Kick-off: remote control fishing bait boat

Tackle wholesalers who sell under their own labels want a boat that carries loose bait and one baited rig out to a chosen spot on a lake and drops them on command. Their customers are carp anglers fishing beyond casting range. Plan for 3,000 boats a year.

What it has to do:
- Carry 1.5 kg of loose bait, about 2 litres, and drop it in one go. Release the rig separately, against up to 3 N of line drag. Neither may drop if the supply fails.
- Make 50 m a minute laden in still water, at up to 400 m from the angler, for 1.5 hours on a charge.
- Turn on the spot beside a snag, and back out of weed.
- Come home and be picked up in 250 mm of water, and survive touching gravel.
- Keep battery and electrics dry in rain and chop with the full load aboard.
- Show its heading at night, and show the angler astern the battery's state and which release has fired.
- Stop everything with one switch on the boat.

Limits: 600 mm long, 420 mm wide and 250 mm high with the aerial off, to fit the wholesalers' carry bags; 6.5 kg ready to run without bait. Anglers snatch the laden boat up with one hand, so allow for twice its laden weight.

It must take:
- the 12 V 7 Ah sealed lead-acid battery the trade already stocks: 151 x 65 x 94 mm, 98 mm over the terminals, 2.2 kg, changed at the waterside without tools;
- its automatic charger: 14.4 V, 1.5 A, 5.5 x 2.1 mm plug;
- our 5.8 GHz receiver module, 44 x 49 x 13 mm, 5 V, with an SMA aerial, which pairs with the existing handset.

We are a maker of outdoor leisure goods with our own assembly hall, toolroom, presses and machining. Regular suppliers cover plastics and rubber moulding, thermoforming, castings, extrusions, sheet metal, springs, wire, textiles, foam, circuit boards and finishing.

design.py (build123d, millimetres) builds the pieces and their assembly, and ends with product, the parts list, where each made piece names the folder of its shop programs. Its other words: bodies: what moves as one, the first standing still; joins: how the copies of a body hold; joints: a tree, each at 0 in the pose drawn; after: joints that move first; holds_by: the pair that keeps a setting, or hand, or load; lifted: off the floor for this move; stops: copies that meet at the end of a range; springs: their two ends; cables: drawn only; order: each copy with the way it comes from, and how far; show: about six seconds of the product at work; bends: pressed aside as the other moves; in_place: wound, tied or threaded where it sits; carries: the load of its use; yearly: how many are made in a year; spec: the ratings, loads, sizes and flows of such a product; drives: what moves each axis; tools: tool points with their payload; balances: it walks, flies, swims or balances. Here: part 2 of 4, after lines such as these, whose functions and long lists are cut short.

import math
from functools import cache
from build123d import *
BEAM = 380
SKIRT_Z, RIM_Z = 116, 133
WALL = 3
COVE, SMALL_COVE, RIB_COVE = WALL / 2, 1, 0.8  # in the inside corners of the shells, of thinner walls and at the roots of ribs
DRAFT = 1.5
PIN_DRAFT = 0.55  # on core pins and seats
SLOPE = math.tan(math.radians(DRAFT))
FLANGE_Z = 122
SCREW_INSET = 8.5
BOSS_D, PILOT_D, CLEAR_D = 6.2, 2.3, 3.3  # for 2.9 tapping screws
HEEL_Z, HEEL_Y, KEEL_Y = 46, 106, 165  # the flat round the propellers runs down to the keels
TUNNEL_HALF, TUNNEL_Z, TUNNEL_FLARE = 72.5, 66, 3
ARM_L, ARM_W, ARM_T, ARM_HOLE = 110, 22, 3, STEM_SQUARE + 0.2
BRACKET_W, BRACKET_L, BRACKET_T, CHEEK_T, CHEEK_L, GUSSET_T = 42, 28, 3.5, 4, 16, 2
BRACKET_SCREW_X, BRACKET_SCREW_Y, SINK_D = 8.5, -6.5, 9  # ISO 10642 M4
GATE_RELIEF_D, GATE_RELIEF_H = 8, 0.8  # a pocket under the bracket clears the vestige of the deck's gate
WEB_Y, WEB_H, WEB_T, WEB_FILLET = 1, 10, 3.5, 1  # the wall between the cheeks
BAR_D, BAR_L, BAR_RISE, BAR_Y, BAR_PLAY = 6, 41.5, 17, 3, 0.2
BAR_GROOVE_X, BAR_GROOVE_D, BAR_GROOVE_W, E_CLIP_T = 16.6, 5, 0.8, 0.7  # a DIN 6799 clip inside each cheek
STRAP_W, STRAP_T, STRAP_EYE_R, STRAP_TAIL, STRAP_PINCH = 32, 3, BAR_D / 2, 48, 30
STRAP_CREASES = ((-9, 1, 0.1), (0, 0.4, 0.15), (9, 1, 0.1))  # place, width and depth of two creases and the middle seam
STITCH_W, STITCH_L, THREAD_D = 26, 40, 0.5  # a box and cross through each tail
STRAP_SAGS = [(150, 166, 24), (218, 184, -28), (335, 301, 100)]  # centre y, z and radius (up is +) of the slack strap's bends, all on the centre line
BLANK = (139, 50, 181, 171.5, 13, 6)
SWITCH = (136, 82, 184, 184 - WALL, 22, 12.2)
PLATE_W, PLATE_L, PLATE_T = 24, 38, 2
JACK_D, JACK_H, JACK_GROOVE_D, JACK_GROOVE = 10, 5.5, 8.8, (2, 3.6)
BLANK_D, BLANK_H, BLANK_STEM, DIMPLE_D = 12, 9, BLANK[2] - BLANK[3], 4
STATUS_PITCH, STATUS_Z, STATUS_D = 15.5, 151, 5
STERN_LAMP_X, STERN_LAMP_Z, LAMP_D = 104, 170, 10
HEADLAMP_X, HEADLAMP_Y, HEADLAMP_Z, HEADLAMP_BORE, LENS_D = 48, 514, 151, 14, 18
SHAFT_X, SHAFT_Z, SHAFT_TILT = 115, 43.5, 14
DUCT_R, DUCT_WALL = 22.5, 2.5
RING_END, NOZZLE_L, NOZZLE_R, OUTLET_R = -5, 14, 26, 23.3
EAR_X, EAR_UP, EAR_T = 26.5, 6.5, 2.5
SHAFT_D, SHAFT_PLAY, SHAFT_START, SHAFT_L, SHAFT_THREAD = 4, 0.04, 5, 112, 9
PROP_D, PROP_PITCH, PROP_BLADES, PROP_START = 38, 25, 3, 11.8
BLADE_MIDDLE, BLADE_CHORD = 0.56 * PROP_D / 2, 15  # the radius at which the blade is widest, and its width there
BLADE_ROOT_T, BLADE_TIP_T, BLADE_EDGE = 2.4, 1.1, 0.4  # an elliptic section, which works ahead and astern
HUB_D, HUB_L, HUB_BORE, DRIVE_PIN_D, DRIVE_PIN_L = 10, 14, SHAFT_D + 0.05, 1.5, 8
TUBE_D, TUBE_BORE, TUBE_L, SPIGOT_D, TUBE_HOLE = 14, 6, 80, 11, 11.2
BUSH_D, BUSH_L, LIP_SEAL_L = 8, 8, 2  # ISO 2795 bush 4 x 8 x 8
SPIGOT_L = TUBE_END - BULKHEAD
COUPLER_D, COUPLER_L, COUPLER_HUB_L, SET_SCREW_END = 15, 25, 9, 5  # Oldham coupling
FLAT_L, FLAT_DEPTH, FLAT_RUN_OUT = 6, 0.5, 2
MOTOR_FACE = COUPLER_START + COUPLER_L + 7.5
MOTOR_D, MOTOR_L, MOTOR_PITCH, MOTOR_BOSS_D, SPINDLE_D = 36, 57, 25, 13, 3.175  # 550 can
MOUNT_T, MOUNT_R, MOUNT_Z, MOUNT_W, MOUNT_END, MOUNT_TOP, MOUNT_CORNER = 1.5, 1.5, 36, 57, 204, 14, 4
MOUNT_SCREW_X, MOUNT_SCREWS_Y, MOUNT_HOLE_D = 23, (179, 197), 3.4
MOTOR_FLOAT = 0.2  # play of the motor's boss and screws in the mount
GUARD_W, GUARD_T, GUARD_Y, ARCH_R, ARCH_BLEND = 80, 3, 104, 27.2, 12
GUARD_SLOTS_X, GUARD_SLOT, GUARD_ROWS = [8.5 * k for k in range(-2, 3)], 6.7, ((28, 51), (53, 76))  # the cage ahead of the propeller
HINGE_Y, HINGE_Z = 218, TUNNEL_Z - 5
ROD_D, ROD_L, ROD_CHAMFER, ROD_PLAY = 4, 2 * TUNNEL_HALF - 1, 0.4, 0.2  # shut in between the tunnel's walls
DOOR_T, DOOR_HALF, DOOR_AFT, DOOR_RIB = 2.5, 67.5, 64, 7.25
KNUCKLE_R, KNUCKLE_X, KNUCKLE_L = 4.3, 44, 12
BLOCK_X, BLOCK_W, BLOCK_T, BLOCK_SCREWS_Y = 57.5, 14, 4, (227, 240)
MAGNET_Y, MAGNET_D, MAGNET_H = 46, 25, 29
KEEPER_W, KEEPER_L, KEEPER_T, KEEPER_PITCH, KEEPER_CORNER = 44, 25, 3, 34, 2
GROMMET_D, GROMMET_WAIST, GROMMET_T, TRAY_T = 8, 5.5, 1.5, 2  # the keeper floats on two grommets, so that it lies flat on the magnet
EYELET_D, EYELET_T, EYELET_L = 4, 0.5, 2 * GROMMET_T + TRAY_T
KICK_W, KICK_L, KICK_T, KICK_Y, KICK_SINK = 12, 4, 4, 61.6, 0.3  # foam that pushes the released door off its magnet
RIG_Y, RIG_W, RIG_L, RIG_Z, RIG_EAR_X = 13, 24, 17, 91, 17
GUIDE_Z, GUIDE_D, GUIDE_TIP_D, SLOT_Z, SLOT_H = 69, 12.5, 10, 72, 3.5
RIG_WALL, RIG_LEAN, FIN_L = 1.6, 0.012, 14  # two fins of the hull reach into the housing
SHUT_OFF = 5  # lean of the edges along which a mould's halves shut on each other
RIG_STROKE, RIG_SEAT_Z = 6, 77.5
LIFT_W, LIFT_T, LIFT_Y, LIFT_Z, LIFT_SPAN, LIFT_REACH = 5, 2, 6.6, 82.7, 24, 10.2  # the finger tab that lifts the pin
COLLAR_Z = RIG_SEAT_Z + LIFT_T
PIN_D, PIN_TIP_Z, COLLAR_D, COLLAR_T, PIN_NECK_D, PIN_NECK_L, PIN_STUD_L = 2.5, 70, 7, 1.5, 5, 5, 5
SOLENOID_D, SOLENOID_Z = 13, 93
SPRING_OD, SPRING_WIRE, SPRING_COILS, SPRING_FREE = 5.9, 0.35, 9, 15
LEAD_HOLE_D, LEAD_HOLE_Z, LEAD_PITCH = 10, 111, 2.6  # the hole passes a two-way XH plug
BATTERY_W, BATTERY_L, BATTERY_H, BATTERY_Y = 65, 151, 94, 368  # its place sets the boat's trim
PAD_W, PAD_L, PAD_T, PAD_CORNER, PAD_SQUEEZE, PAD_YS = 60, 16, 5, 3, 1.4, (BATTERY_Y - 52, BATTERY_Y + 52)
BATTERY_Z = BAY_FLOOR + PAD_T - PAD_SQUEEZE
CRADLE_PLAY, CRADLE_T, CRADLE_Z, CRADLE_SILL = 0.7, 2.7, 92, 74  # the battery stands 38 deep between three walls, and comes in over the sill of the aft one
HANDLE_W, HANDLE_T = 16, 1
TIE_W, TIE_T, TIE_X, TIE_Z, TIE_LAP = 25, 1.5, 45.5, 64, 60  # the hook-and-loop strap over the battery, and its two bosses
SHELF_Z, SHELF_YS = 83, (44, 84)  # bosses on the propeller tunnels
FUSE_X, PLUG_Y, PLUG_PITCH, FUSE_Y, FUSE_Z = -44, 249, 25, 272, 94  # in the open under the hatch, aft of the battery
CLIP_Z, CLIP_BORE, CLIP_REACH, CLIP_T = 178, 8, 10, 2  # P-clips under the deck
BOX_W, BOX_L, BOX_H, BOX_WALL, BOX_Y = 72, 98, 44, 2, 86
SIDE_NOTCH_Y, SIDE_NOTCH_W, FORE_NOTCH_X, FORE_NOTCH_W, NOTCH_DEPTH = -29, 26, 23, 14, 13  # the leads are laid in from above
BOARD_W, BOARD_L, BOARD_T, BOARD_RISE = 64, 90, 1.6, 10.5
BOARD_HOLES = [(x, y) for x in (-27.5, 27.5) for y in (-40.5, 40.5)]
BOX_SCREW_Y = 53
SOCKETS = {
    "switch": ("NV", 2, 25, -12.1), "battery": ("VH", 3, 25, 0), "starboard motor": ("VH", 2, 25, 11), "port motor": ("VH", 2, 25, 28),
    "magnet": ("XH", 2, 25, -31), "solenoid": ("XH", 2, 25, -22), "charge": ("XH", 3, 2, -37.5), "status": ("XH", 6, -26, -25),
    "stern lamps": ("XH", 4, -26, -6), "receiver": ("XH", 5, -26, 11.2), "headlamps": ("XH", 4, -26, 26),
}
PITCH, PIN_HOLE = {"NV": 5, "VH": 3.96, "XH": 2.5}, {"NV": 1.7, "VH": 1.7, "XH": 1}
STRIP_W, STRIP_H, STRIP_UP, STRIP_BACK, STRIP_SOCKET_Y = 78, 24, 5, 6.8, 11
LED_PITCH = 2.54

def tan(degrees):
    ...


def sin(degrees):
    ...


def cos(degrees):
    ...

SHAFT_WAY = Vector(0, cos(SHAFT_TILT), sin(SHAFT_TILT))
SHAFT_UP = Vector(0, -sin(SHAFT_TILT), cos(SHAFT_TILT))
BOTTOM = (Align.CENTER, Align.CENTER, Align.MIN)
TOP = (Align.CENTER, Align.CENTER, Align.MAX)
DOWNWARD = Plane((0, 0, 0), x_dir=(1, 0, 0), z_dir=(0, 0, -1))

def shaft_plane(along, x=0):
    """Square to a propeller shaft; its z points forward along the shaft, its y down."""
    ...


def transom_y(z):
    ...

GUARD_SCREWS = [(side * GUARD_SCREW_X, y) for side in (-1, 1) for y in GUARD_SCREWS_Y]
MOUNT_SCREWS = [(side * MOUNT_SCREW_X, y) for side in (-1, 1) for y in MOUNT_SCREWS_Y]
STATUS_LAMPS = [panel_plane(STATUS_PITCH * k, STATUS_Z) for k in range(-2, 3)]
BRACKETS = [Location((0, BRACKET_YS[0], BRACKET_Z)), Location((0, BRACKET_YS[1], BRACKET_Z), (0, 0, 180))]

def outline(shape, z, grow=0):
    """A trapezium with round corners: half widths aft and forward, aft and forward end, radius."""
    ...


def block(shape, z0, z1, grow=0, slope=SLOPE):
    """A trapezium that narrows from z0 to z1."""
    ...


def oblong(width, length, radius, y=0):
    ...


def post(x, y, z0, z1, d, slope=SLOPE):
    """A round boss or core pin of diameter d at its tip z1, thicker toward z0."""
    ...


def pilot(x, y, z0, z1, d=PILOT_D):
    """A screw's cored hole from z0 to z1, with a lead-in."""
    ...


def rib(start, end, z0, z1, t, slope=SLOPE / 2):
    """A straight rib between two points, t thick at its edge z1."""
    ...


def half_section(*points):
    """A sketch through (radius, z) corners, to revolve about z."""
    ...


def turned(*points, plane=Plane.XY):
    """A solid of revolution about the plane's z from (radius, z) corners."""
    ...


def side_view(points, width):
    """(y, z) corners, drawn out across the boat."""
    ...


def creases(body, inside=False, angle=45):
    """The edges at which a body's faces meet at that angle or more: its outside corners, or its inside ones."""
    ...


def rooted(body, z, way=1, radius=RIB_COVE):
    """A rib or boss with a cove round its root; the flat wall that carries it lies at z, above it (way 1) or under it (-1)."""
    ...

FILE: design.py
def make_catch_arm():
    with BuildPart() as arm:
        with BuildSketch():
            SlotOverall(ARM_L, ARM_W)
            RectangleRounded(ARM_HOLE, ARM_HOLE, 1, mode=Mode.SUBTRACT)
        extrude(amount=ARM_T)
    return arm.part


def foam_pad(width, length, thickness, corner):
    with BuildPart() as pad:
        with BuildSketch():
            RectangleRounded(width, length, corner)
        extrude(amount=thickness)
    return pad.part


def make_battery_pad():
    return foam_pad(PAD_W, PAD_L, PAD_T, PAD_CORNER)


def make_kick_pad():
    return foam_pad(KICK_W, KICK_L, KICK_T, PAD_CORNER / 2)


# Carrying strap

def gate_relief():
    return post(0, 0, 0, GATE_RELIEF_H, GATE_RELIEF_D, tan(30))


def make_strap_bracket():
    cheek_x, half, toe = (BRACKET_W - CHEEK_T) / 2, CHEEK_L / 2, BRACKET_L / 2 - 1
    gusset = side_view([(-toe, 1), (-toe, BRACKET_T), (BAR_Y - half, WEB_H), (WEB_Y, WEB_H), (WEB_Y, 1)], BRACKET_W)
    with BuildPart() as cheeks:
        with BuildSketch(Plane.YZ):
            with BuildLine():
                Polyline((BAR_Y - half, BAR_RISE), (BAR_Y - half - 0.5, 1), (toe - 1, 1), (BAR_Y + half, BAR_RISE))
                ThreePointArc((BAR_Y + half, BAR_RISE), (BAR_Y, BAR_RISE + 5.4), (BAR_Y - half, BAR_RISE))
            make_face()
        extrude(amount=BRACKET_W, both=True)
        add(Compound([rib((x, -BRACKET_L), (x, BRACKET_L), 0, BAR_RISE + 6, CHEEK_T - 0.9) for x in (-cheek_x, cheek_x)]), mode=Mode.INTERSECT)
    with BuildPart() as bracket:
        with BuildSketch():
            RectangleRounded(BRACKET_W, BRACKET_L, 2)
        extrude(amount=BRACKET_T, taper=PIN_DRAFT)
        with Locations((0, BRACKET_SCREW_Y, BRACKET_T)), GridLocations(2 * BRACKET_SCREW_X, 1, 2, 1):
            CounterSinkHole(2.25, SINK_D / 2, counter_sink_angle=90)
        # each cheek stands on a gusset behind, and slopes down to the toe on the side of the pull
        add(cheeks.part)
        add([rib((x, -BRACKET_L), (x, BRACKET_L), 0, WEB_H + 1, GUSSET_T) & gusset for x in (-cheek_x, cheek_x)])
        add(rib((-cheek_x, WEB_Y), (cheek_x, WEB_Y), 1, WEB_H, WEB_T))
        # the wall's top is rounded, and its ends blend into the cheeks
        fillet(bracket.edges(Select.LAST).filter_by(Axis.X).group_by(Axis.Z)[-1], WEB_FILLET)
        ends = bracket.edges().filter_by_position(Axis.Y, WEB_Y - WEB_T, WEB_Y + WEB_T).filter_by_position(Axis.Z, BRACKET_T + 1, WEB_H + 0.1)
        fillet([edge for edge in ends if cheek_x - CHEEK_T < abs(edge.center().X) < cheek_x - GUSSET_T / 2], WEB_FILLET)
        with BuildSketch(Plane.YZ):
            with Locations((BAR_Y, BAR_RISE)):
                Circle((BAR_D + BAR_PLAY) / 2)
        extrude(amount=BRACKET_W, both=True, mode=Mode.SUBTRACT)
        add(gate_relief(), mode=Mode.SUBTRACT)
    return bracket.part


def make_strap_bar():
    with BuildPart() as bar:
        Cylinder(BAR_D / 2, BAR_L)
        chamfer(bar.edges().filter_by(GeomType.CIRCLE), 0.3)
        for z in (-BAR_GROOVE_X, BAR_GROOVE_X):
            add(ring(BAR_GROOVE_D, BAR_D + 1, BAR_GROOVE_W, z - BAR_GROOVE_W / 2), mode=Mode.SUBTRACT)
    return bar.part


def strap_runs():
    """Slope and length of each straight between the two bars."""
    eye = STRAP_EYE_R + STRAP_T / 2
    aft, fore = ((*tuple((place * Pos(0, BAR_Y, BAR_RISE)).position)[1:], -eye) for place in BRACKETS)
    runs = []
    for (y0, z0, r0), (y1, z1, r1) in zip([aft, *STRAP_SAGS], [*STRAP_SAGS, fore]):
        apart = math.hypot(y1 - y0, z1 - z0)
        runs.append((math.degrees(math.atan2(z1 - z0, y1 - y0) - math.asin((r1 - r0) / apart)), math.sqrt(apart ** 2 - (r1 - r0) ** 2)))
    return runs


def strap_course():
    """From end to end, with a sewn eye round each bar: straight length, then a bend's angle and inner radius."""
    eye, pinch = STRAP_EYE_R + STRAP_T / 2, 6 + STRAP_T / 2
    neck = (eye * (1 + cos(STRAP_PINCH)) - pinch * (1 - cos(STRAP_PINCH)) - STRAP_T - 0.1) / sin(STRAP_PINCH)
    wrap, back, runs = (-180 - STRAP_PINCH, STRAP_EYE_R), (STRAP_PINCH, 6), strap_runs()
    slack = [(length, after - slope, abs(r) - STRAP_T / 2) for (slope, length), (after, _), (_, _, r) in zip(runs, runs[1:], STRAP_SAGS)]
    return [(STRAP_TAIL, *back), (neck, *wrap), *slack, (runs[-1][1], *wrap), (neck, *back), (STRAP_TAIL, 0, 0)]


def strap_marks():
    """Along the flat strap, where each straight and each bend ends."""
    marks = [0]
    for length, angle, radius in strap_course():
        marks += [marks[-1] + length, marks[-1] + length + math.radians(abs(angle)) * (radius + STRAP_T / 2)]
    return marks


def strap_frames():
    """On the underside, where each straight and each bend begins. The first end lies flat along x."""
    frames = [Location()]
    for length, angle, radius in strap_course():
        centre = radius + STRAP_T if angle > 0 else -radius
        frames.append(frames[-1] * Pos(length, 0, 0))
        frames.append(frames[-1] * Pos(0, 0, centre) * Rot(0, -angle, 0) * Pos(0, 0, -centre))
    return frames


def strap_place():
    """Hangs the first eye on the aft bar."""
    eye = strap_frames()[4] * Pos(0, 0, -STRAP_EYE_R)
    return BRACKETS[0] * Pos(0, BAR_Y, BAR_RISE) * Rot(strap_runs()[0][0], 0, 0) * Rot(0, 0, 90) * eye.inverse()


def make_strap():
    """A straight band with a seam and two creases along it, hanging slack on the centre line."""
    half, frames = STRAP_W / 2, strap_frames()
    creases = [(y + k * width / 2, STRAP_T - depth * (k == 0)) for y, width, depth in STRAP_CREASES for k in (-1, 0, 1)]
    section = Face(Wire.make_polygon([(0, y, z) for y, z in ((half, STRAP_T), (half, 0), (-half, 0), (-half, STRAP_T), *creases)]))
    with BuildPart() as strap:
        for (length, angle, radius), straight, bend in zip(strap_course(), frames[::2], frames[1::2]):
            extrude(straight * section, length, dir=Plane(straight).x_dir)
            if angle:
                centre, way = (radius + STRAP_T, -1) if angle > 0 else (-radius, 1)
                revolve(bend * section, Axis((0, 0, centre), (0, way, 0)).located(bend), abs(angle))
    return strap.part


def make_eye_seam():
    """The thread that sews a tail to the band, drawn where it lies on the tail."""
    with BuildPart() as stitches:
        with BuildSketch():
            Rectangle(STITCH_L, STITCH_W)
            Rectangle(STITCH_L - 2 * THREAD_D, STITCH_W - 2 * THREAD_D, mode=Mode.SUBTRACT)
            for side in (-1, 1):
                Rectangle(math.hypot(STITCH_L, STITCH_W) - 2 * THREAD_D, THREAD_D, rotation=side * math.degrees(math.atan2(STITCH_W, STITCH_L)))
        extrude(amount=THREAD_D)
    return stitches.part


# Deck fittings

def make_switch_plate():
    with BuildPart() as plate:
        with BuildSketch():
            RectangleRounded(PLATE_W, PLATE_L, 2)
        extrude(amount=PLATE_T + 0.6, taper=DRAFT)
        with BuildSketch(Plane.XY.offset(PLATE_T)):
            RectangleRounded(PLATE_W - 2.4, PLATE_L - 2.4, 0.8)
        extrude(amount=1, mode=Mode.SUBTRACT)
        Hole(SWITCH[5] / 2)
    return plate.part


def make_blanking_cap():
    with BuildPart() as cap:
        with BuildSketch():
            Circle(BLANK_D / 2)
        extrude(amount=BLANK_H, taper=DRAFT)
        fillet(cap.edges().sort_by(Axis.Z)[-1], 1.5)
        add(post(0, 0, BLANK_H, BLANK_H - 0.8, DIMPLE_D - 0.8, 0.5), mode=Mode.SUBTRACT)
        # a hollow stem that is squeezed into the deck, with a barb under it
        r, tip = BLANK[5] / 2, -BLANK_STEM - 2.5
        revolve(half_section((0, 0), (r + 0.4, 0), (r + 0.3, -BLANK_STEM), (r + 0.65, -BLANK_STEM - 0.2), (r - 0.4, tip), (0, tip)), Axis.Z)
        with BuildSketch(Plane.XY.offset(tip)):
            Circle(1.5)
        extrude(amount=BLANK_H - tip - 3, taper=PIN_DRAFT, mode=Mode.SUBTRACT)
    return cap.part


def make_lead_seal():
    with BuildPart() as seal:
        with BuildSketch():
            Circle(LEAD_HOLE_D / 2 + 1.5)
        extrude(amount=1.5, taper=DRAFT)
        # the shank, with a barb inside the hull
        r, through = LEAD_HOLE_D / 2, -WALL - 0.05
        revolve(half_section((0, 0), (r + 0.45, 0), (r + 0.35, through), (r + 0.7, through - 0.1), (r, through - 0.9), (0, through - 0.9)), Axis.Z)
        with GridLocations(LEAD_PITCH, 1, 2, 1):
            Hole(0.5)
    return seal.part


def make_headlamp_lens():
    with BuildPart() as lens:
        with BuildSketch(Plane.XZ):
            with BuildLine():
                Polyline((0, 2.5), (LAMP_D / 2 - 0.1, 2.5), (LAMP_D / 2 + 0.15, -10), (HEADLAMP_BORE / 2 - 0.25, -10), (HEADLAMP_BORE / 2 - 0.05, 0), (LENS_D / 2, 0), (LENS_D / 2, 1.5))
                TangentArc((0, 5.5), (LENS_D / 2, 1.5), tangent=(1, 0))
                Line((0, 5.5), (0, 2.5))
            make_face()
        revolve(axis=Axis.Z)
    return lens.part


# Propeller drives

def make_nozzle():
    length = NOZZLE_L
    ears = [(side * EAR_X, EAR_UP) for side in (-1, 1)]
    with BuildPart() as nozzle:
        revolve(half_section((0, 0), (NOZZLE_R, 0), (NOZZLE_R - 0.3, 6), (24.3, 7), (OUTLET_R, length), (0, length)), Axis.Z)
        with Locations(ears):
            Cylinder(3.7, EAR_T, align=BOTTOM)
        # flutes for the screwdriver, which dent the outlet
        add([post(x, y, length, EAR_T, 6.6, 0.12) for x, y in ears], mode=Mode.SUBTRACT)
        bore = turned((0, 0), (24.05, 0), (24, 2.1), (22.8, 2.1), (OUTLET_R - 1.3, length), (0, length))
        cross = [rib(a, b, length, length - 8, 1.1) for a, b in (((-OUTLET_R, 0), (OUTLET_R, 0)), ((0, -OUTLET_R), (0, OUTLET_R)))]
        dents = [post(x, y, length, EAR_T, 8.6, 0.145) for x, y in ears]
        add(bore.cut(*cross, *dents), mode=Mode.SUBTRACT)
        with Locations([(x, y, EAR_T) for x, y in ears]):
            Hole(1.55, EAR_T)
    return nozzle.part


GUARD_AXIS = Plane(shaft_plane(0).origin, x_dir=-shaft_plane(0).y_dir, z_dir=SHAFT_WAY)
GUARD_LEVEL = Plane(GUARD_AXIS.origin, x_dir=(1, 0, 0), z_dir=SHAFT_UP)
GUARD_LUGS = [Plane(shaft_plane(0).from_local_coords((side * EAR_X, -EAR_UP, 0)), z_dir=SHAFT_WAY) for side in (-1, 1)]


def behind_transom(gap):
    return side_view([(-20, 0), (transom_y(0) - gap, 0), (transom_y(SKIRT_Z) - gap, SKIRT_Z), (-20, SKIRT_Z)], 2 * GUARD_W)


def guard_bore(t=0):
    """The water's way through the guard, up to its sloping nose."""
    nose = GUARD_Y - 7 + t
    with BuildPart() as bore:
        add(turned((0, RING_END - 2), (DUCT_R + t + 0.3, RING_END - 2), (DUCT_R + t - 1.4, 110), (0, 110), plane=GUARD_AXIS))
        split(bisect_by=Plane((0, nose + 0.4 * t, HEEL_Z - GUARD_T), z_dir=(0, 1, -1)), keep=Keep.BOTTOM)
    return bore.part


def guard_slots(x):
    return [GUARD_LEVEL * rib((x, start), (x, end), -28, 0, GUARD_SLOT - 0.2, 0.009) for start, end in GUARD_ROWS]


@cache
def make_weed_guard():
    under = HEEL_Z - GUARD_T
    aft = transom_y(HEEL_Z) - 0.2 - DUCT_WALL
    outer, toe = DUCT_R + DUCT_WALL, GUARD_W / 2 - 5
    with BuildPart() as arch:
        with BuildSketch(Plane.XZ.offset(-aft + 5)):
            with Locations((0, SHAFT_Z)):
                Circle(ARCH_R)
            # the arch blends into the plate on either side
            with BuildLine():
                Polyline((-toe, HEEL_Z - 0.3), (-toe, under + 1), (toe, under + 1), (toe, HEEL_Z - 0.3))
                RadiusArc((toe, HEEL_Z - 0.3), (ARCH_R - 3, HEEL_Z + 9), ARCH_BLEND)
                Line((ARCH_R - 3, HEEL_Z + 9), (3 - ARCH_R, HEEL_Z + 9))
                RadiusArc((3 - ARCH_R, HEEL_Z + 9), (-toe, HEEL_Z - 0.3), ARCH_BLEND)
            make_face()
            with Locations((0, under + 1)):
                Rectangle(2 * GUARD_W, 60, align=(Align.CENTER, Align.MAX), mode=Mode.SUBTRACT)
        extrude(amount=-12)
        add(behind_transom(0.2 + DUCT_WALL), mode=Mode.SUBTRACT)
    with BuildPart() as guard:
        add(turned((0, RING_END - 2), (23.85, RING_END - 2), (23.95, RING_END), (outer, RING_END), (outer + 0.25, 9), (outer + 0.25, 110), (0, 110), plane=GUARD_AXIS))
        split(bisect_by=Plane((0, GUARD_Y - 3.5, under), z_dir=(0, 1, -1)), keep=Keep.BOTTOM)
        add(block(oblong(GUARD_W, GUARD_Y - aft + 0.6, 8, (GUARD_Y + aft - 0.6) / 2), HEEL_Z, under))
        add(arch.part)
        add([lug * post(0, 0, 3.5, RING_END, 6) for lug in GUARD_LUGS])
        add(side_view([(transom_y(HEEL_Z) - 0.2, HEEL_Z), (150, HEEL_Z), (150, SKIRT_Z), (transom_y(SKIRT_Z) - 0.2, SKIRT_Z)], 2 * GUARD_W), mode=Mode.SUBTRACT)
        add(guard_bore(), mode=Mode.SUBTRACT)
        add([lug * pilot(0, 0, RING_END, 2.8) for lug in GUARD_LUGS], mode=Mode.SUBTRACT)
        # the intake between four bars and a hoop, and screw holes
        add([slot for x in GUARD_SLOTS_X for slot in guard_slots(x)], mode=Mode.SUBTRACT)
        with Locations([(x, y, HEEL_Z) for x, y in GUARD_SCREWS]):
            Hole(CLEAR_D / 2, GUARD_T)
    return guard.part


def blade_section(hand, angle):
    """The section on the pitch surface, at that angle round the blade's outline from root to tip. It is faired down to a land for the mould's parting."""
    tip = PROP_D / 2
    x, half = BLADE_MIDDLE - (tip - BLADE_MIDDLE) * cos(angle), BLADE_CHORD / 2 * sin(angle)
    thick = BLADE_ROOT_T + (BLADE_TIP_T - BLADE_ROOT_T) * x / tip
    land = math.degrees(math.asin(BLADE_EDGE / thick))
    turns = [land + (180 - 2 * land) * k / 10 for k in range(11)]
    pitch_z = lambda u: HUB_L / 2 + hand * PROP_PITCH * math.atan2(u * half, x) / math.tau
    face, back = ([Vector(x, half * cos(a), pitch_z(cos(a)) + side * thick / 2 * sin(a)) for a in turns] for side in (-1, 1))
    curve = lambda points: Edge.make_spline(points, parameters=list(range(len(points))))
    return Wire([curve(face), Edge.make_line(face[-1], back[-1]), curve(back[::-1]), Edge.make_line(back[0], face[0])])


def propeller(hand):
    blade = Solid.make_loft([blade_section(hand, angle) for angle in range(22, 173, 15)])
    with BuildPart() as prop:
        revolve(half_section((0, 0), (HUB_D / 2 - 0.1, 0), (HUB_D / 2, HUB_L / 2), (HUB_D / 2 - 0.1, HUB_L), (0, HUB_L)), Axis.Z)
        with PolarLocations(0, PROP_BLADES):
            add(blade)
        add(post(0, 0, 0, HUB_L, HUB_BORE, 0.009), mode=Mode.SUBTRACT)
        with Locations((0, 0, HUB_L)):
            Box(HUB_D + 2, DRIVE_PIN_D + 0.1, DRIVE_PIN_D + 0.3, align=TOP, mode=Mode.SUBTRACT)
    return prop.part


def make_right_propeller():
    return propeller(1)


def make_left_propeller():
    with BuildPart() as prop:
        add(mirror(propeller(1), Plane.XZ, mode=Mode.PRIVATE))
    return prop.part


DRIVE_PIN_AT = PROP_START + HUB_L - 0.3 - DRIVE_PIN_D / 2 - SHAFT_START
JOURNAL_AT = SHAFT_THREAD + 3
SHAFT_FLAT = SHAFT_D / 2 - FLAT_DEPTH


def make_shaft():
    with BuildPart() as shaft:
        Cylinder(SHAFT_D / 2, JOURNAL_AT, align=BOTTOM)
        with Locations((0, 0, JOURNAL_AT)):
            Cylinder((SHAFT_D - SHAFT_PLAY) / 2, SHAFT_L - JOURNAL_AT, align=BOTTOM)
        ends = shaft.edges().filter_by(GeomType.CIRCLE).sort_by(Axis.Z)
        chamfer([ends[0], ends[-1]], 0.5)
        # the set screw's flat runs out in a radius, which passes the seals' lips; the drive pin's hole
        with BuildSketch(Plane.YZ):
            with Locations((-SHAFT_FLAT, SHAFT_L)):
                RectangleRounded(3 * FLAT_RUN_OUT, 2 * (FLAT_L + FLAT_RUN_OUT), FLAT_RUN_OUT, align=(Align.MAX, Align.CENTER))
        extrude(amount=SHAFT_D, both=True, mode=Mode.SUBTRACT)
        with Locations(Plane((0, 0, DRIVE_PIN_AT), z_dir=(1, 0, 0))):
            Hole(DRIVE_PIN_D / 2)
    return shaft.part


def make_shaft_tube():
    shoulder = TUBE_L - SPIGOT_L
    with BuildPart() as tube:
        Cylinder(TUBE_D / 2, shoulder, align=BOTTOM)
        chamfer(tube.edges().sort_by(Axis.Z)[0], 0.5)
        with Locations((0, 0, shoulder)):
            Cylinder(SPIGOT_D / 2, SPIGOT_L, align=BOTTOM)
        # a seat for a bush and a lip seal at each end; the bore between them is packed with waterproof grease
        with Locations((0, 0, TUBE_L)):
            CounterBoreHole(TUBE_BORE / 2, BUSH_D / 2, BUSH_L + LIP_SEAL_L)
        Cylinder(BUSH_D / 2, BUSH_L + LIP_SEAL_L, align=BOTTOM, mode=Mode.SUBTRACT)
        ends = tube.edges().filter_by(GeomType.CIRCLE).group_by(Axis.Z)
        chamfer([ends[0].sort_by(SortBy.RADIUS)[0], *ends[-1]], 0.3)
    return tube.part


MOUNT_BEND = 90 - SHAFT_TILT
MOUNT_FACE = shaft_plane(MOTOR_FACE)
MOUNT_LEG = (MOUNT_FACE.origin.Z - MOUNT_Z - MOUNT_T) / cos(SHAFT_TILT)  # from the inside corner up to the shaft
MOUNT_HEEL = MOUNT_FACE.origin.Y + MOUNT_LEG * sin(SHAFT_TILT)
MOUNT_SETBACK = MOUNT_R * tan(MOUNT_BEND / 2)


def make_motor_mount():
    with BuildPart() as mount:
        with BuildSketch(Plane.XY.offset(MOUNT_Z)) as base:
            with Locations((0, MOUNT_END)):
                Rectangle(MOUNT_W, MOUNT_END - MOUNT_HEEL - MOUNT_SETBACK, align=(Align.CENTER, Align.MAX))
            fillet(base.vertices().group_by(Axis.Y)[-1], MOUNT_CORNER)
            with Locations(MOUNT_SCREWS):
                Circle(MOUNT_HOLE_D / 2, mode=Mode.SUBTRACT)
        extrude(amount=MOUNT_T)
        revolve(mount.faces().sort_by(Axis.Y)[0], Axis((0, MOUNT_HEEL + MOUNT_SETBACK, MOUNT_Z + MOUNT_T + MOUNT_R), (-1, 0, 0)), MOUNT_BEND)
        with BuildSketch(MOUNT_FACE) as leg:
            with Locations((0, -MOUNT_TOP)):
                Rectangle(MOUNT_W, MOUNT_TOP + MOUNT_LEG - MOUNT_SETBACK, align=(Align.CENTER, Align.MIN))
            fillet(leg.vertices().group_by(Axis.Y)[0], MOUNT_CORNER)
            Circle((MOTOR_BOSS_D + MOTOR_FLOAT) / 2, mode=Mode.SUBTRACT)
            with GridLocations(MOTOR_PITCH, 1, 2, 1):
                Circle((3 + MOTOR_FLOAT) / 2, mode=Mode.SUBTRACT)  # M3
        extrude(amount=-MOUNT_T)
    return mount.part


# Hopper door; its origin lies on the hinge

def rod_bore(x):
    """For the hinge rod, through a knuckle or block at x; it widens outward."""
    return Plane((x, 0, 0), z_dir=(x or 1, 0, 0)) * post(0, 0, BLOCK_W / 2 + 0.5, -BLOCK_W / 2 - 0.5, ROD_D + ROD_PLAY, 0.009)

def make_hopper_door():
    aft, fore, tongue = DOOR_AFT - HINGE_Y, -KNUCKLE_R - 1, MAGNET_Y - HINGE_Y
    leaf = (DOOR_HALF, DOOR_HALF, aft, fore, 10)
    lip = TUNNEL_Z - HINGE_Z - 0.6
    with BuildPart() as door:
        extrude(Face(outline(leaf, 0)), lip, dir=(0, 0, 1), taper=DRAFT)
        add(block(leaf, DOOR_T, lip, -2.2, -SLOPE), mode=Mode.SUBTRACT)
        fillet(creases(door.part, inside=True), DOOR_T / 2)
        # the tongue that carries the keeper
        with BuildSketch():
            with Locations((0, tongue - KEEPER_L / 2 - 3)):
                RectangleRounded(KEEPER_W + 6, aft - tongue + KEEPER_L / 2 + 7, 3, align=(Align.CENTER, Align.MIN))
        extrude(amount=DOOR_T, taper=DRAFT)
        # four ribs, which run out toward the hinge so that the door can fold under the hull, and the knuckles
        run_out = side_view([(-2, 0), (-2, -3), (-18, -DOOR_RIB), (-18, -DOOR_RIB - 1), (tongue - 9, -DOOR_RIB - 1), (tongue - 9, 0)], BEAM)
        add([rooted(rib((side * x, start), (side * x, end), 0, -DOOR_RIB, 1.8) & run_out, 0) for x, start, end in ((8, tongue - 4, fore - 2), (KNUCKLE_X, aft + 3, -3)) for side in (-1, 1)])
        for x in (-KNUCKLE_X, KNUCKLE_X):
            hinge, half = Plane((x, 0, 0), z_dir=(1, 0, 0)), KNUCKLE_L / 2
            add(turned((0, -half - 0.2), (KNUCKLE_R, -half + 0.1), (KNUCKLE_R, half - 0.1), (0, half + 0.2), plane=hinge))
            add(rib((x, fore - 1), (x, -1), 0, DOOR_T, KNUCKLE_L - 1.5))
            add(rod_bore(x), mode=Mode.SUBTRACT)
        add([rooted(rib((-x, y), (x, y), 0, -4.5, 1.6), 0, radius=RIB_COVE - 0.1) for x, y in ((DOOR_HALF - 6, aft + 6), (DOOR_HALF - 6, (aft + fore) / 2), (KNUCKLE_X, fore - 8))])
        # a seat for the kick pad, and a tray for the keeper with holes for its grommets
        add(block(oblong(KICK_W, KICK_L, PAD_CORNER / 2, KICK_Y - HINGE_Y), DOOR_T, DOOR_T - KICK_SINK, 0.2), mode=Mode.SUBTRACT)
        tray = oblong(KEEPER_W, KEEPER_L, KEEPER_CORNER, tongue)
        add(block(tray, 0, -TRAY_T, 2.4))
        add(block(tray, DOOR_T, 0, 0.5), mode=Mode.SUBTRACT)
        with Locations((0, tongue)), GridLocations(KEEPER_PITCH, 1, 2, 1):
            Hole(GROMMET_WAIST / 2)
        # a notch for the rig's line
        add(rib((32, aft - 1), (32, aft + 3), lip + 1, DOOR_T, 3), mode=Mode.SUBTRACT)
    return door.part


def make_keeper():
    with BuildPart() as keeper:
        with BuildSketch():
            RectangleRounded(KEEPER_W, KEEPER_L, KEEPER_CORNER)
            with GridLocations(KEEPER_PITCH, 1, 2, 1):
                Circle(1.5, mode=Mode.SUBTRACT)
        extrude(amount=KEEPER_T)
    return keeper.part


def make_hinge_rod():
    with BuildPart() as pin:
        Cylinder(ROD_D / 2, ROD_L, align=BOTTOM)
        chamfer(pin.edges().filter_by(GeomType.CIRCLE), ROD_CHAMFER)
    return pin.part


def make_hinge_block():
    top, r = TUNNEL_Z - HINGE_Z, KNUCKLE_R - 0.2
    with BuildPart() as lug:
        with BuildSketch(Plane.YZ):
            with BuildLine():
                Polyline((-r, 0), (-r - 0.15, top), (r + 0.15, top), (r, 0))
                ThreePointArc((r, 0), (0, -r + 0.1), (-r, 0))
            make_face()
        extrude(amount=BLOCK_W, both=True)
        add(rib((0, -2 * r), (0, 2 * r), top, -r, BLOCK_W - 0.8), mode=Mode.INTERSECT)
    with BuildPart() as bearing:
        add(block((BLOCK_W / 2, BLOCK_W / 2, -r - 0.4, BLOCK_SCREWS_Y[1] - HINGE_Y + 5, 0.5), top, top - BLOCK_T))
        add(lug.part)
        add(rod_bore(0), mode=Mode.SUBTRACT)
        with Locations([(0, y - HINGE_Y) for y in BLOCK_SCREWS_Y]):
            Hole(CLEAR_D / 2)
    return bearing.part


# Rig release; its origin lies on the pin's axis, at the keels' level

RIG_CASE, RIG_TOP = oblong(RIG_W + 0.6, RIG_L, 1.6), FLANGE_Z - WALL


def release_guide():
    return turned((0, GUIDE_Z), (GUIDE_TIP_D / 2 - 1, GUIDE_Z), (GUIDE_TIP_D / 2, GUIDE_Z + 1.5), (GUIDE_D / 2, RIG_Z), (0, RIG_Z))


def release_notches():
    """In the forward wall for the lead seal, and in the guide for the lift tab."""
    return [rib((0, 5), (0, RIG_L), RIG_TOP, LEAD_HOLE_Z - LEAD_HOLE_D / 2 - 2, LEAD_HOLE_D + 2.6, tan(SHUT_OFF)),
            rib((0, 1), (0, LIFT_Y - 0.3), SOLENOID_Z, RIG_SEAT_Z, LIFT_W + 0.4, 0.009)]


def release_side_cuts():
    """The slot that the line lies in, and the sunk panel in the aft face."""
    from_aft = (Align.CENTER, Align.MAX, Align.MIN)
    return [Pos(0, PIN_D / 2 + 1.2, SLOT_Z) * Box(GUIDE_D, RIG_L, SLOT_H, align=from_aft, mode=Mode.PRIVATE),
            Pos(0, 0.65 - RIG_L / 2, RIG_Z + 1.5) * Box(RIG_W - 3.4, 3, RIG_TOP - RIG_Z - 4.5, align=from_aft, mode=Mode.PRIVATE)]


def make_release_housing():
    ear_y = SCREW_INSET - RIG_Y
    with BuildPart() as housing:
        add(block(RIG_CASE, RIG_TOP, RIG_Z, 0, RIG_LEAN))
        add(block(oblong(2 * RIG_EAR_X + 9, 9, 3, ear_y + 0.8), RIG_TOP, RIG_TOP - EAR_T))
        add(release_guide())
        # room for the solenoid between two ribs, and the spring's bore
        ribs = [rib((side * (SOLENOID_D / 2 + 0.3), 0), (side * RIG_W / 2, 0), SOLENOID_Z, RIG_TOP - FIN_L - 1, 1.2) for side in (-1, 1)]
        room = block((*RIG_CASE[:4], RIG_WALL + SMALL_COVE + 0.3), RIG_TOP, SOLENOID_Z, -RIG_WALL, RIG_LEAN)
        add(room.fillet(RIG_WALL / 2, room.edges().group_by(Axis.Z)[0]).cut(*ribs), mode=Mode.SUBTRACT)
        add(post(0, 0, SOLENOID_Z + RIG_WALL, SOLENOID_Z, SOLENOID_D + 0.1, RIG_LEAN), mode=Mode.SUBTRACT)
        add(post(0, 0, SOLENOID_Z, RIG_SEAT_Z, COLLAR_D + 0.3, 0.012), mode=Mode.SUBTRACT)
        add(post(0, 0, RIG_SEAT_Z, GUIDE_Z, PIN_D + 0.2, 0.009), mode=Mode.SUBTRACT)
        with Locations((0, ear_y)), GridLocations(2 * RIG_EAR_X, 1, 2, 1):
            Hole(CLEAR_D / 2)
        add(release_notches() + release_side_cuts(), mode=Mode.SUBTRACT)
    return housing.part


def make_lift_tab():
    """An eye under the pin's collar, cranked up to two wings that a finger pushes from below, either side of the guide."""
    with BuildPart() as tab:
        with BuildSketch(Plane.XY.offset(RIG_SEAT_Z)):
            Circle(LIFT_W / 2)
            Rectangle(LIFT_W, LIFT_Y + LIFT_T, align=(Align.CENTER, Align.MIN))
            Circle((PIN_D - 0.08) / 2, mode=Mode.SUBTRACT)
        extrude(amount=LIFT_T)
        # the crank's aft face leans, for the mould's halves to shut on
        with BuildSketch(Plane.YZ):
            Polygon((LIFT_Y - (LIFT_Z - COLLAR_Z) * tan(SHUT_OFF), COLLAR_Z), (LIFT_Y + LIFT_T, COLLAR_Z), (LIFT_Y + LIFT_T, LIFT_Z), (LIFT_Y, LIFT_Z), align=None)
        extrude(amount=LIFT_W / 2, both=True)
        with BuildSketch(Plane.XY.offset(LIFT_Z)):
            with Locations((0, LIFT_REACH)):
                RectangleRounded(LIFT_SPAN, 6, 1, align=(Align.CENTER, Align.MAX))
            with Locations((0, LIFT_Y)):
                Rectangle(GUIDE_D, 6, align=(Align.CENTER, Align.MAX), mode=Mode.SUBTRACT)
        extrude(amount=LIFT_T)
    return tab.part


PIN_COLLAR_AT = COLLAR_Z - PIN_TIP_Z
PIN_STUD_AT = PIN_COLLAR_AT + COLLAR_T + PIN_NECK_L
PIN_L = PIN_STUD_AT + PIN_STUD_L
PIN_RELIEF_D, PIN_RELIEF_L = 2.3, 1.3
SPRING_L = SOLENOID_Z - COLLAR_Z - COLLAR_T


def make_rig_pin():
    z = 0
    with BuildPart() as pin:
        # tip, collar, neck, thread relief and M3 stud
        for d, length in ((PIN_D, PIN_COLLAR_AT), (COLLAR_D, COLLAR_T), (PIN_NECK_D, PIN_NECK_L), (PIN_RELIEF_D, PIN_RELIEF_L), (3, PIN_STUD_L - PIN_RELIEF_L)):
            with BuildSketch(Plane.XY.offset(z)):
                Circle(d / 2)
            extrude(amount=length)
            z += length
        chamfer(pin.edges().sort_by(Axis.Z)[0], 0.5)
        chamfer(pin.edges().sort_by(Axis.Z)[-1], 0.4)
    return pin.part


def make_rig_spring():  # the coils' envelope
    with BuildPart() as spring:
        Cylinder(SPRING_OD / 2, SPRING_L, align=BOTTOM)
        Hole(SPRING_OD / 2 - SPRING_WIRE)
    return spring.part


# Boards and their box

BOX_FLOOR_HOLES = [(0, y - BOX_Y) for y in SHELF_YS]
BOX_SHAPE = oblong(BOX_W, BOX_L, 4)


def box_notches():
    """Ways for the leads in the inboard and the forward wall, under the lid's eaves."""
    sill = BOX_H - NOTCH_DEPTH
    return [rib((BOX_W / 2 - 4, SIDE_NOTCH_Y), (BOX_W / 2 + 3, SIDE_NOTCH_Y), BOX_H, sill, SIDE_NOTCH_W, 0.06),
            rib((FORE_NOTCH_X, BOX_L / 2 - 4), (FORE_NOTCH_X, BOX_L / 2 + 3), BOX_H, sill, FORE_NOTCH_W, 0.06)]


def make_board_box():
    with BuildPart() as box:
        add(block(BOX_SHAPE, BOX_H, 0, 0, SLOPE / 2))
        for y in (-BOX_SCREW_Y, BOX_SCREW_Y):
            add([post(0, y, BOX_H, BOX_H - 10.5, BOSS_D), rib((0, y), (0, y * 0.88), BOX_H, BOX_H - 10, 3)])
        posts = [post(x, y, 0, BOARD_RISE, BOSS_D - 0.4) for x, y in BOARD_HOLES]
        room = block(BOX_SHAPE, BOX_H, BOX_WALL, -BOX_WALL, SLOPE / 2).cut(*posts).solid()
        add(room.fillet(SMALL_COVE, room.edges().group_by(Axis.Z)[0]), mode=Mode.SUBTRACT)
        add(box_notches(), mode=Mode.SUBTRACT)
        add([pilot(x, y, BOARD_RISE, 1.7) for x, y in BOARD_HOLES], mode=Mode.SUBTRACT)
        add([pilot(0, y, BOX_H, BOX_H - 8.5) for y in (-BOX_SCREW_Y, BOX_SCREW_Y)], mode=Mode.SUBTRACT)
        with Locations(BOX_FLOOR_HOLES):
            Hole(CLEAR_D / 2)
    return box.part


def make_box_lid():
    with BuildPart() as lid:
        with BuildSketch():
            RectangleRounded(BOX_W + 6, BOX_L + 6, 7)
            SlotCenterToCenter(2 * BOX_SCREW_Y, 9, rotation=90)
            with GridLocations(1, 2 * BOX_SCREW_Y, 1, 2):
                Circle(CLEAR_D / 2, mode=Mode.SUBTRACT)
        extrude(amount=BOX_WALL)
        # two ribs that centre it in the box
        with BuildSketch(DOWNWARD):
            with GridLocations(1, BOX_L - 2 * BOX_WALL - 2, 1, 2):
                Rectangle(28, 1.4)
        extrude(amount=2.5, taper=DRAFT)
    return lid.part


def make_main_board():
    with BuildPart() as board:
        with BuildSketch():
            Rectangle(BOARD_W, BOARD_L)
            with Locations(BOARD_HOLES):
                Circle(1.6, mode=Mode.SUBTRACT)
            for series, ways, x, y in SOCKETS.values():
                with Locations((x, y)), GridLocations(1, PITCH[series], 1, ways):
                    Circle(PIN_HOLE[series] / 2, mode=Mode.SUBTRACT)
        extrude(amount=BOARD_T)
    return board.part


def make_status_board():
    with BuildPart() as board:
        with BuildSketch():
            with Locations((0, STRIP_UP)):
                Rectangle(STRIP_W, STRIP_H)
            with GridLocations(STATUS_PITCH, 1, 5, 1):
                with GridLocations(LED_PITCH, 1, 2, 1):
                    Circle(0.45, mode=Mode.SUBTRACT)
            with Locations((0, STRIP_SOCKET_Y)), GridLocations(PITCH["XH"], 1, 6, 1):
                Circle(PIN_HOLE["XH"] / 2, mode=Mode.SUBTRACT)
        extrude(amount=BOARD_T)
    return board.part


# Bought parts, drawn to their outer catalogue sizes

def pan_screw(d, length, head_d, head_h, point):
    with BuildPart() as screw:
        add(turned((0, -length), (d * 0.38 if point < 1 else 0.3, -length), (d / 2, point - length), (d / 2, 0), (head_d / 2, 0),
                   (head_d / 2, 0.5 * head_h), (0.31 * head_d, head_h), (0, head_h)))
        with Locations((0, 0, head_h)):
            Box(0.55 * head_d, 0.2 * d, 0.55 * head_h, align=TOP, mode=Mode.SUBTRACT)
            Box(0.2 * d, 0.55 * head_d, 0.55 * head_h, align=TOP, mode=Mode.SUBTRACT)
    return screw.part


def ring(bore, d, length, z=0):
    with BuildPart() as part:
        add(turned((bore / 2, z), (d / 2, z), (d / 2, z + length), (bore / 2, z + length)))
    return part.part


def hex_nut(d, flats, height, collar=0):
    with BuildPart() as nut:
        with BuildSketch():
            RegularPolygon(flats / 2, 6, major_radius=False)
        extrude(amount=height)
        if collar:
            add(turned((0, height), (0.47 * flats, height), (0.4 * flats, height + collar), (0, height + collar)))
        Hole(d / 2)
    return nut.part


def dowel(d, length):
    with BuildPart() as pin:
        Cylinder(d / 2, length, align=BOTTOM)
        chamfer(pin.edges().filter_by(GeomType.CIRCLE), d / 10)
    return pin.part


def make_motor_screw():
    with BuildPart() as screw:
        add(turned((0, -6), (1.15, -6), (1.5, -5.64), (1.5, 0), (2.75, 0), (2.75, 2.7), (2.45, 3), (0, 3)))
        with BuildSketch(Plane.XY.offset(3)):
            RegularPolygon(1.25, 6, major_radius=False)
        extrude(amount=-1.3, mode=Mode.SUBTRACT)
    return screw.part


def make_bracket_screw():
    with BuildPart() as screw:
        add(turned((0, -14), (1.6, -14), (2, -13.6), (2, 2 - SINK_D / 2), (SINK_D / 2, 0), (0, 0)))
        with BuildSketch():
            RegularPolygon(1.25, 6, major_radius=False)
        extrude(amount=-1.5, mode=Mode.SUBTRACT)
    return screw.part


def make_set_screw():
    with BuildPart() as screw:
        add(turned((0, -4), (1.15, -4), (1.5, -3.64), (1.5, 0), (0, 0)))
        with BuildSketch():
            RegularPolygon(0.75, 6, major_radius=False)
        extrude(amount=-1.2, mode=Mode.SUBTRACT)
    return screw.part


SET_SCREWS_AT = (SET_SCREW_END, COUPLER_L - SET_SCREW_END)
TENON_W, TENON_H, DISC_GAP = 3, 2.5, 0.25


def coupler_hub(bore, tenon_turn):
    """A hub of the Oldham coupling, with a tenon across its inner face and an M3 set screw hole."""
    with BuildPart() as hub:
        Cylinder(COUPLER_D / 2, COUPLER_HUB_L + TENON_H, align=BOTTOM)
        chamfer(hub.edges().sort_by(Axis.Z)[0], 0.3)
        with Locations(Location((0, 0, COUPLER_HUB_L), (0, 0, tenon_turn))), GridLocations(1, COUPLER_D + TENON_W, 1, 2):
            Box(COUPLER_D, COUPLER_D, TENON_H, align=BOTTOM, mode=Mode.SUBTRACT)
        Cylinder(bore / 2, COUPLER_HUB_L + TENON_H, align=BOTTOM, mode=Mode.SUBTRACT)
        with BuildSketch(Plane.XZ):
            with Locations((0, SET_SCREW_END)):
                Circle(3 / 2)
        extrude(amount=COUPLER_D / 2, mode=Mode.SUBTRACT)
    return hub.part


def make_coupler():
    return coupler_hub(SHAFT_D, 0)


def make_motor_hub():
    return coupler_hub(SPINDLE_D, 90)


def make_coupler_disc():
    length = COUPLER_L - 2 * (COUPLER_HUB_L + DISC_GAP)
    with BuildPart() as disc:
        Cylinder(COUPLER_D / 2, length)
        with Locations((0, 0, -length / 2), Location((0, 0, length / 2), (0, 0, 90))):
            Box(COUPLER_D, TENON_W, 2 * TENON_H, mode=Mode.SUBTRACT)
    return disc.part


def make_e_clip():
    with BuildPart() as clip:
        with BuildSketch():
            Circle(11 / 2)
            Circle(BAR_GROOVE_D / 2, mode=Mode.SUBTRACT)
            Rectangle(6, 4.1, align=(Align.MIN, Align.CENTER), mode=Mode.SUBTRACT)
        extrude(amount=E_CLIP_T)
    return clip.part


def make_keeper_grommet():
    r, waist, flange = EYELET_D / 2, GROMMET_WAIST / 2, GROMMET_D / 2
    with BuildPart() as grommet:
        revolve(half_section((r, 0), (flange, 0), (flange, GROMMET_T), (waist, GROMMET_T), (waist, GROMMET_T + TRAY_T), (flange, GROMMET_T + TRAY_T),
                             (flange, EYELET_L), (r, EYELET_L)), Axis.Z)
    return grommet.part


def make_keeper_eyelet():
    with BuildPart() as eyelet:
        Cylinder(EYELET_D / 2, EYELET_L, align=BOTTOM)
        Cylinder(GROMMET_D / 2, EYELET_T, align=TOP)
        Hole(1.6)
    return eyelet.part


def make_cable_clip():
    wall = CLIP_T / 2
    with BuildPart() as clip:
        with BuildSketch(Plane.YZ):
            with Locations((4, 0)):
                Rectangle(CLIP_REACH + 4, CLIP_T, align=(Align.MAX, Align.MAX))
            with Locations((-CLIP_REACH, -CLIP_BORE / 2 - wall)):
                Circle(CLIP_BORE / 2 + wall)
                Circle(CLIP_BORE / 2, mode=Mode.SUBTRACT)
        extrude(amount=4, both=True)
        Hole(CLEAR_D / 2)
    return clip.part


def make_vent():
    with BuildPart() as vent:
        with BuildSketch():
            RegularPolygon(6, 6, major_radius=False)
        extrude(amount=3)
        add(turned((0, -12), (4, -12), (4, 3), (4.5, 3), (4.5, 4), (5.8, 4), (5.8, 5), (4, 6), (0, 6)))
    return vent.part


def make_o_ring():
    with BuildPart() as seal:
        Torus((12 + 1.5) / 2, 0.75)
    return seal.part


def make_lip_seal():
    with BuildPart() as seal:
        add(turned((BUSH_D / 2 + 0.1, 0.3), (BUSH_D / 2 + 0.1, LIP_SEAL_L), (2.4, LIP_SEAL_L), (1.85, 0.7), (2.4, 0.3), (2.9, 1.3), (3.2, 1.3), (3.2, 0), (BUSH_D / 2 - 0.2, 0)))
    return seal.part


MOTOR_TAB_X = 13


def make_motor_can():
    with BuildPart() as can:
        add(turned((1.6, -4), (MOTOR_BOSS_D / 2, -4), (MOTOR_BOSS_D / 2, 0), (MOTOR_D / 2 - 1, 0), (MOTOR_D / 2, 1), (MOTOR_D / 2, MOTOR_L), (5, MOTOR_L),
                   (5, MOTOR_L + 4), (1.6, MOTOR_L + 4), (1.6, MOTOR_L - 3), (12, MOTOR_L - 3), (12, 6), (1.6, 6)))
        with Locations(Plane.XY.reverse()):
            with GridLocations(MOTOR_PITCH, 1, 2, 1):
                Hole(1.5, 5)
        with Locations((-MOTOR_TAB_X, 0, MOTOR_L), (MOTOR_TAB_X, 0, MOTOR_L)):
            Box(0.8, 4, 7, align=BOTTOM)
    return can.part


def make_motor_rotor():
    r = SPINDLE_D / 2
    with BuildPart() as rotor:
        add(turned((0, -16), (r, -16), (r, 6.1), (3, 6.1), (3, 10), (11.5, 10), (11.5, 43), (4, 43), (4, MOTOR_L - 3.1), (r, MOTOR_L - 3.1), (r, MOTOR_L + 5), (0, MOTOR_L + 5)))
        with Locations((0, -r + 0.4, -16)):
            Box(4, 1, 10, align=(Align.CENTER, Align.MAX, Align.MIN), mode=Mode.SUBTRACT)
    return rotor.part


MAGNET_THREAD = 7


def make_holding_magnet():
    with BuildPart() as magnet:
        Cylinder(MAGNET_D / 2, MAGNET_H, align=BOTTOM)
        chamfer(magnet.edges().sort_by(Axis.Z)[-1], 0.5)
        with Locations((0, 0, MAGNET_H)):
            Hole(2, MAGNET_THREAD)
        add(ring(10, 21, 0.3), mode=Mode.SUBTRACT)
    return magnet.part


PLUNGER_L = 20
PLUNGER_Z = PIN_TIP_Z + PIN_STUD_AT


def make_solenoid():
    with BuildPart() as coil:
        Cylinder(SOLENOID_D / 2, FLANGE_Z - WALL - SOLENOID_Z, align=BOTTOM)
        Cylinder(PIN_NECK_D / 2 + 0.05, PLUNGER_Z + PLUNGER_L + RIG_STROKE - SOLENOID_Z, align=BOTTOM, mode=Mode.SUBTRACT)
    return coil.part


def make_plunger():
    with BuildPart() as plunger:
        Cylinder(PIN_NECK_D / 2, PLUNGER_L, align=BOTTOM)
        Cylinder(1.5, PIN_STUD_L + 2, align=BOTTOM, mode=Mode.SUBTRACT)
    return plunger.part


TAB_X, TAB_Y, TAB_Z = 22, -BATTERY_L / 2 + 10, BATTERY_H + 4


def make_battery():
    with BuildPart() as battery:
        Box(BATTERY_W, BATTERY_L, BATTERY_H, align=BOTTOM)
        fillet(battery.edges().filter_by(Axis.Z), 3)
        with Locations((-TAB_X, TAB_Y, BATTERY_H), (TAB_X, TAB_Y, BATTERY_H)):
            Box(4.8, 3, TAB_Z - BATTERY_H, align=BOTTOM)
        with Locations((-TAB_X, TAB_Y, TAB_Z), (TAB_X, TAB_Y, TAB_Z)):
            Box(4.8, 7, 0.8, align=(Align.CENTER, Align.MAX, Align.MAX))
    return battery.part


def make_battery_handle():
    """Webbing, stuck to both ends of the battery; its slack stands up under the hatch, aft of the strap."""
    end, top, t = BATTERY_L / 2, BATTERY_H, HANDLE_T
    inner = [(-end, top - 50), (-end, top), (-62, top), (-50, top + 13), (-28, top + 13), (-16, top), (end, top), (end, top - 50)]
    outer = [(-end - t, top - 50), (-end - t, top + t), (-62.5, top + t), (-50.5, top + 13 + t), (-27.5, top + 13 + t), (-15.5, top + t), (end + t, top + t), (end + t, top - 50)]
    with BuildPart() as handle:
        add(side_view(inner + outer[::-1], HANDLE_W))
    return handle.part


def make_battery_strap():
    """Two halves, each screwed down through an eyelet, drawn tight and lapped on the battery's top."""
    top, edge, wall, end = BATTERY_Z + BATTERY_H + HANDLE_T, BATTERY_W / 2, BATTERY_W / 2 + CRADLE_PLAY + CRADLE_T + 0.2, TIE_X + 9
    inner = [(0, top), (HANDLE_W / 2, top), (edge, top - HANDLE_T), (wall, CRADLE_Z), (wall, TIE_Z), (end, TIE_Z)]
    outer = [(end, TIE_Z + TIE_T), (wall + TIE_T, TIE_Z + TIE_T), (wall + TIE_T, CRADLE_Z), (edge + TIE_T, top + 0.3), (TIE_LAP / 2, top + 0.6), (TIE_LAP / 2, top + 2.1),
             (HANDLE_W / 2, top + 2 * TIE_T), (0, top + 2 * TIE_T)]
    with BuildPart() as strap:
        with BuildSketch(Plane.XZ):
            Polygon(*inner, *outer, align=None)
        extrude(amount=TIE_W / 2, both=True)
        mirror(about=Plane.YZ)
        with Locations((0, 0, TIE_Z)), GridLocations(2 * TIE_X, 1, 2, 1):
            Hole(CLEAR_D / 2, 2 * TIE_T)
    return strap.part


BOOT_L = 20


def make_terminal_boot():
    """A push-on receptacle in a sleeve that hoods the whole terminal; its origin lies on the tab's root."""
    from_fore = (Align.CENTER, Align.MAX, Align.MAX)
    with BuildPart() as boot:
        with Locations((0, 4, 2.5)):
            Box(9, BOOT_L + 4, 6, align=from_fore)
        fillet(boot.edges().filter_by(Axis.Y).group_by(Axis.Z)[-1], 2)
        with Locations((0, 0, -0.02)):
            Box(4.8, 8, 0.76, align=from_fore, mode=Mode.SUBTRACT)
        with Locations((0, 4, 0.2)):
            Box(5.4, 5.7, 4, align=from_fore, mode=Mode.SUBTRACT)
    return boot.part


def make_fuse_holder():
    with BuildPart() as holder:
        with Locations((0, 0.5, 0)):
            Box(10, 11, 2, align=BOTTOM)
        with Locations((0, 18, 0)):
            Box(12, 24, 20, align=BOTTOM)
        with Locations((0, 18, 20)):
            Box(2, 14.5, 7, align=TOP, mode=Mode.SUBTRACT)
        Hole(1.6)
    return holder.part


def make_fuse():
    with BuildPart() as fuse:
        Box(5, 19, 12, align=BOTTOM)
        Box(2.04, 14.5, 6.5, align=TOP)
    return fuse.part


def make_battery_socket():  # XT60E-M
    with BuildPart() as socket:
        with BuildSketch():
            RectangleRounded(16, 34, 5)
            with GridLocations(1, PLUG_PITCH, 1, 2):
                Circle(1.6, mode=Mode.SUBTRACT)
        extrude(amount=2)
        Box(9, 17, 13, align=TOP)
        with Locations((0, 0, 2)):
            Box(6.5, 13.5, 7, align=TOP, mode=Mode.SUBTRACT)
    return socket.part


def make_battery_plug():
    with BuildPart() as plug:
        Box(8, 16, 9, align=BOTTOM)
        Box(6.54, 13.5, 6.5, align=TOP)
    return plug.part


RECEIVER_H = 13


def make_receiver():
    pitch = SHELF_YS[1] - SHELF_YS[0]
    with BuildPart() as receiver:
        Box(44, pitch - 10, RECEIVER_H, align=BOTTOM)
        fillet(receiver.edges().filter_by(Axis.Z), 2)
        Box(12, pitch + 9, 2, align=BOTTOM)
        with GridLocations(1, pitch, 1, 2):
            Hole(1.6)
    return receiver.part


HEADER = {"NV": (8.5, 5, 9), "VH": (8.5, 4, 9), "XH": (5.8, 4.9, 7)}  # width, length beyond the outer pins, height
PLUG_TOP = {"NV": 17, "VH": 16.5, "XH": 10}


def make_header(series, ways):
    width, ends, height = HEADER[series]
    length = PITCH[series] * (ways - 1) + ends
    with BuildPart() as header:
        Box(width, length, height, align=BOTTOM)
        with Locations((0, 0, 2)):
            Box(width - 1.6, length - 1.6, height, align=BOTTOM, mode=Mode.SUBTRACT)
        with Locations((width / 2, 0, 3)):
            Box(2, 1.7, height, align=BOTTOM, mode=Mode.SUBTRACT)
    return header.part


def make_plug(series, ways):
    width, ends, height = HEADER[series]
    length = PITCH[series] * (ways - 1) + ends
    with BuildPart() as plug:
        with Locations((0, 0, 2)):
            Box(width - 1.57, length - 1.6, PLUG_TOP[series] - 2, align=BOTTOM)
        with Locations((width / 2 - 1, 0, 3.5)):
            Box(2, 1.5, PLUG_TOP[series] - 3.5, align=BOTTOM)
        with Locations((0, 0, PLUG_TOP[series])):
            Box(width - 1, length, 1, align=TOP)
    return plug.part


LED_LEG = 4


def led(d, height):
    with BuildPart() as lamp:
        Cylinder(d / 2, height, align=BOTTOM)
        fillet(lamp.edges().sort_by(Axis.Z)[-1], d / 2 - 0.1)
        Cylinder(d / 2 + 0.4, 1, align=BOTTOM)
        with GridLocations(LED_PITCH, 1, 2, 1):
            Box(0.5, 0.5, LED_LEG, align=TOP)
    return lamp.part


SWITCH_NUT_H, SWITCH_BUSH, SWITCH_BODY_H, SWITCH_LEAN = 3, 12, 18, 12  # the bush takes pad, nut and plate, and leaves 4 for the boot


def make_switch():
    with BuildPart() as switch:
        Box(15, 28, SWITCH_BODY_H, align=TOP)
        Cylinder(6, SWITCH_BUSH, align=BOTTOM)
        with Locations((0, 0, SWITCH_BUSH)):
            Sphere(3.55, mode=Mode.SUBTRACT)
        with Locations((0, -9, -SWITCH_BODY_H), (0, 9, -SWITCH_BODY_H)):
            Box(6.3, 0.8, 8, align=TOP)
    return switch.part


def make_switch_lever():
    with BuildPart() as lever:
        with BuildSketch(Plane.XZ):
            with BuildLine():
                ThreePointArc((0, -3.5), (3.5 * sin(50), -3.5 * cos(50)), (3.5 * sin(100), -3.5 * cos(100)))
                Line((3.5 * sin(100), -3.5 * cos(100)), (3.2, 17))
                RadiusArc((3.2, 17), (0, 20.2), -3.2)
                Line((0, 20.2), (0, -3.5))
            make_face()
        revolve(axis=Axis.Z)
    return lever.part


def make_switch_boot():
    with BuildPart() as boot:
        add(turned((6, 0), (9.5, 0), (9.5, 3.5), (8.5, 4), (8.5, 5.5), (7, 6), (6.5, 8.5), (4.7, 9), (4.2, 6.4), (6, 6.4)))
    return boot.part


SMA_D, SMA_L, SMA_GRIP, SMA_NUT_H = 6.35, 11, 4, 3  # 1/4-36
SMA_PLUG_H, SLEEVE_H = 5, 15.5


def make_antenna_socket():
    with BuildPart() as socket:
        Cylinder(SMA_D / 2, SMA_L, align=BOTTOM)
        with BuildSketch():
            RegularPolygon(4, 6, major_radius=False)
        extrude(amount=-2)
        Cylinder(2, 9, align=TOP)
    return socket.part


def make_antenna_plug():
    with BuildPart() as plug:
        add(turned((SMA_D / 2, 0), (4.8, 0), (4.8, 1.2), (4.1, 1.5), (4.1, SMA_PLUG_H), (0, SMA_PLUG_H), (0, SMA_GRIP), (SMA_D / 2, SMA_GRIP)))
    return plug.part


def make_antenna_sleeve():
    with BuildPart() as sleeve:
        Cylinder(6, SLEEVE_H, align=BOTTOM)
        chamfer(sleeve.edges().filter_by(GeomType.CIRCLE), 0.4)
    return sleeve.part


def make_antenna_whip():
    with BuildPart() as whip:
        add(turned((0, 0), (5.1, 0), (5.1, 4.6), (4.7, 5), (5.1, 5.4), (5, 18), (4.5, 26), (4.1, 92), (0, 92)))
        fillet(whip.edges().sort_by(Axis.Z)[-1], 3.8)
    return whip.part


def make_charge_socket():
    with BuildPart() as jack:
        add(turned((0, -13), (3.25, -13), (3.25, -8), (4, -8), (4, 0), (JACK_D / 2, 0), (JACK_D / 2, JACK_H), (2.85, JACK_H),
                   (2.85, JACK_H - 9), (1, JACK_H - 9), (1, JACK_H - 2), (0, JACK_H - 2)))
        add(ring(JACK_GROOVE_D, JACK_D + 1, JACK_GROOVE[1] - JACK_GROOVE[0], JACK_GROOVE[0]), mode=Mode.SUBTRACT)
    return jack.part


# Where the pieces stand

SIDES = (-1, 1)  # port, starboard
FLIP = Rot(180, 0, 0)
HINGE = Pos(0, HINGE_Y, HINGE_Z)
RIG = Pos(0, RIG_Y, 0)
BOX = Pos(-SHAFT_X, BOX_Y, SHELF_Z)
BOARD = BOX * Pos(0, 0, BOARD_RISE)
STRIP = STATUS_LAMPS[2].location * Pos(0, 0, -STRIP_BACK - BOARD_T)
STRIP_SOCKET = STRIP * Pos(0, STRIP_SOCKET_Y, 0) * FLIP * Rot(0, 0, -90)  # its first way, the green lamp's, lies to port
BATTERY = Pos(0, BATTERY_Y, BATTERY_Z)
RECEIVER = Pos(SHAFT_X, sum(SHELF_YS) / 2, SHELF_Z)
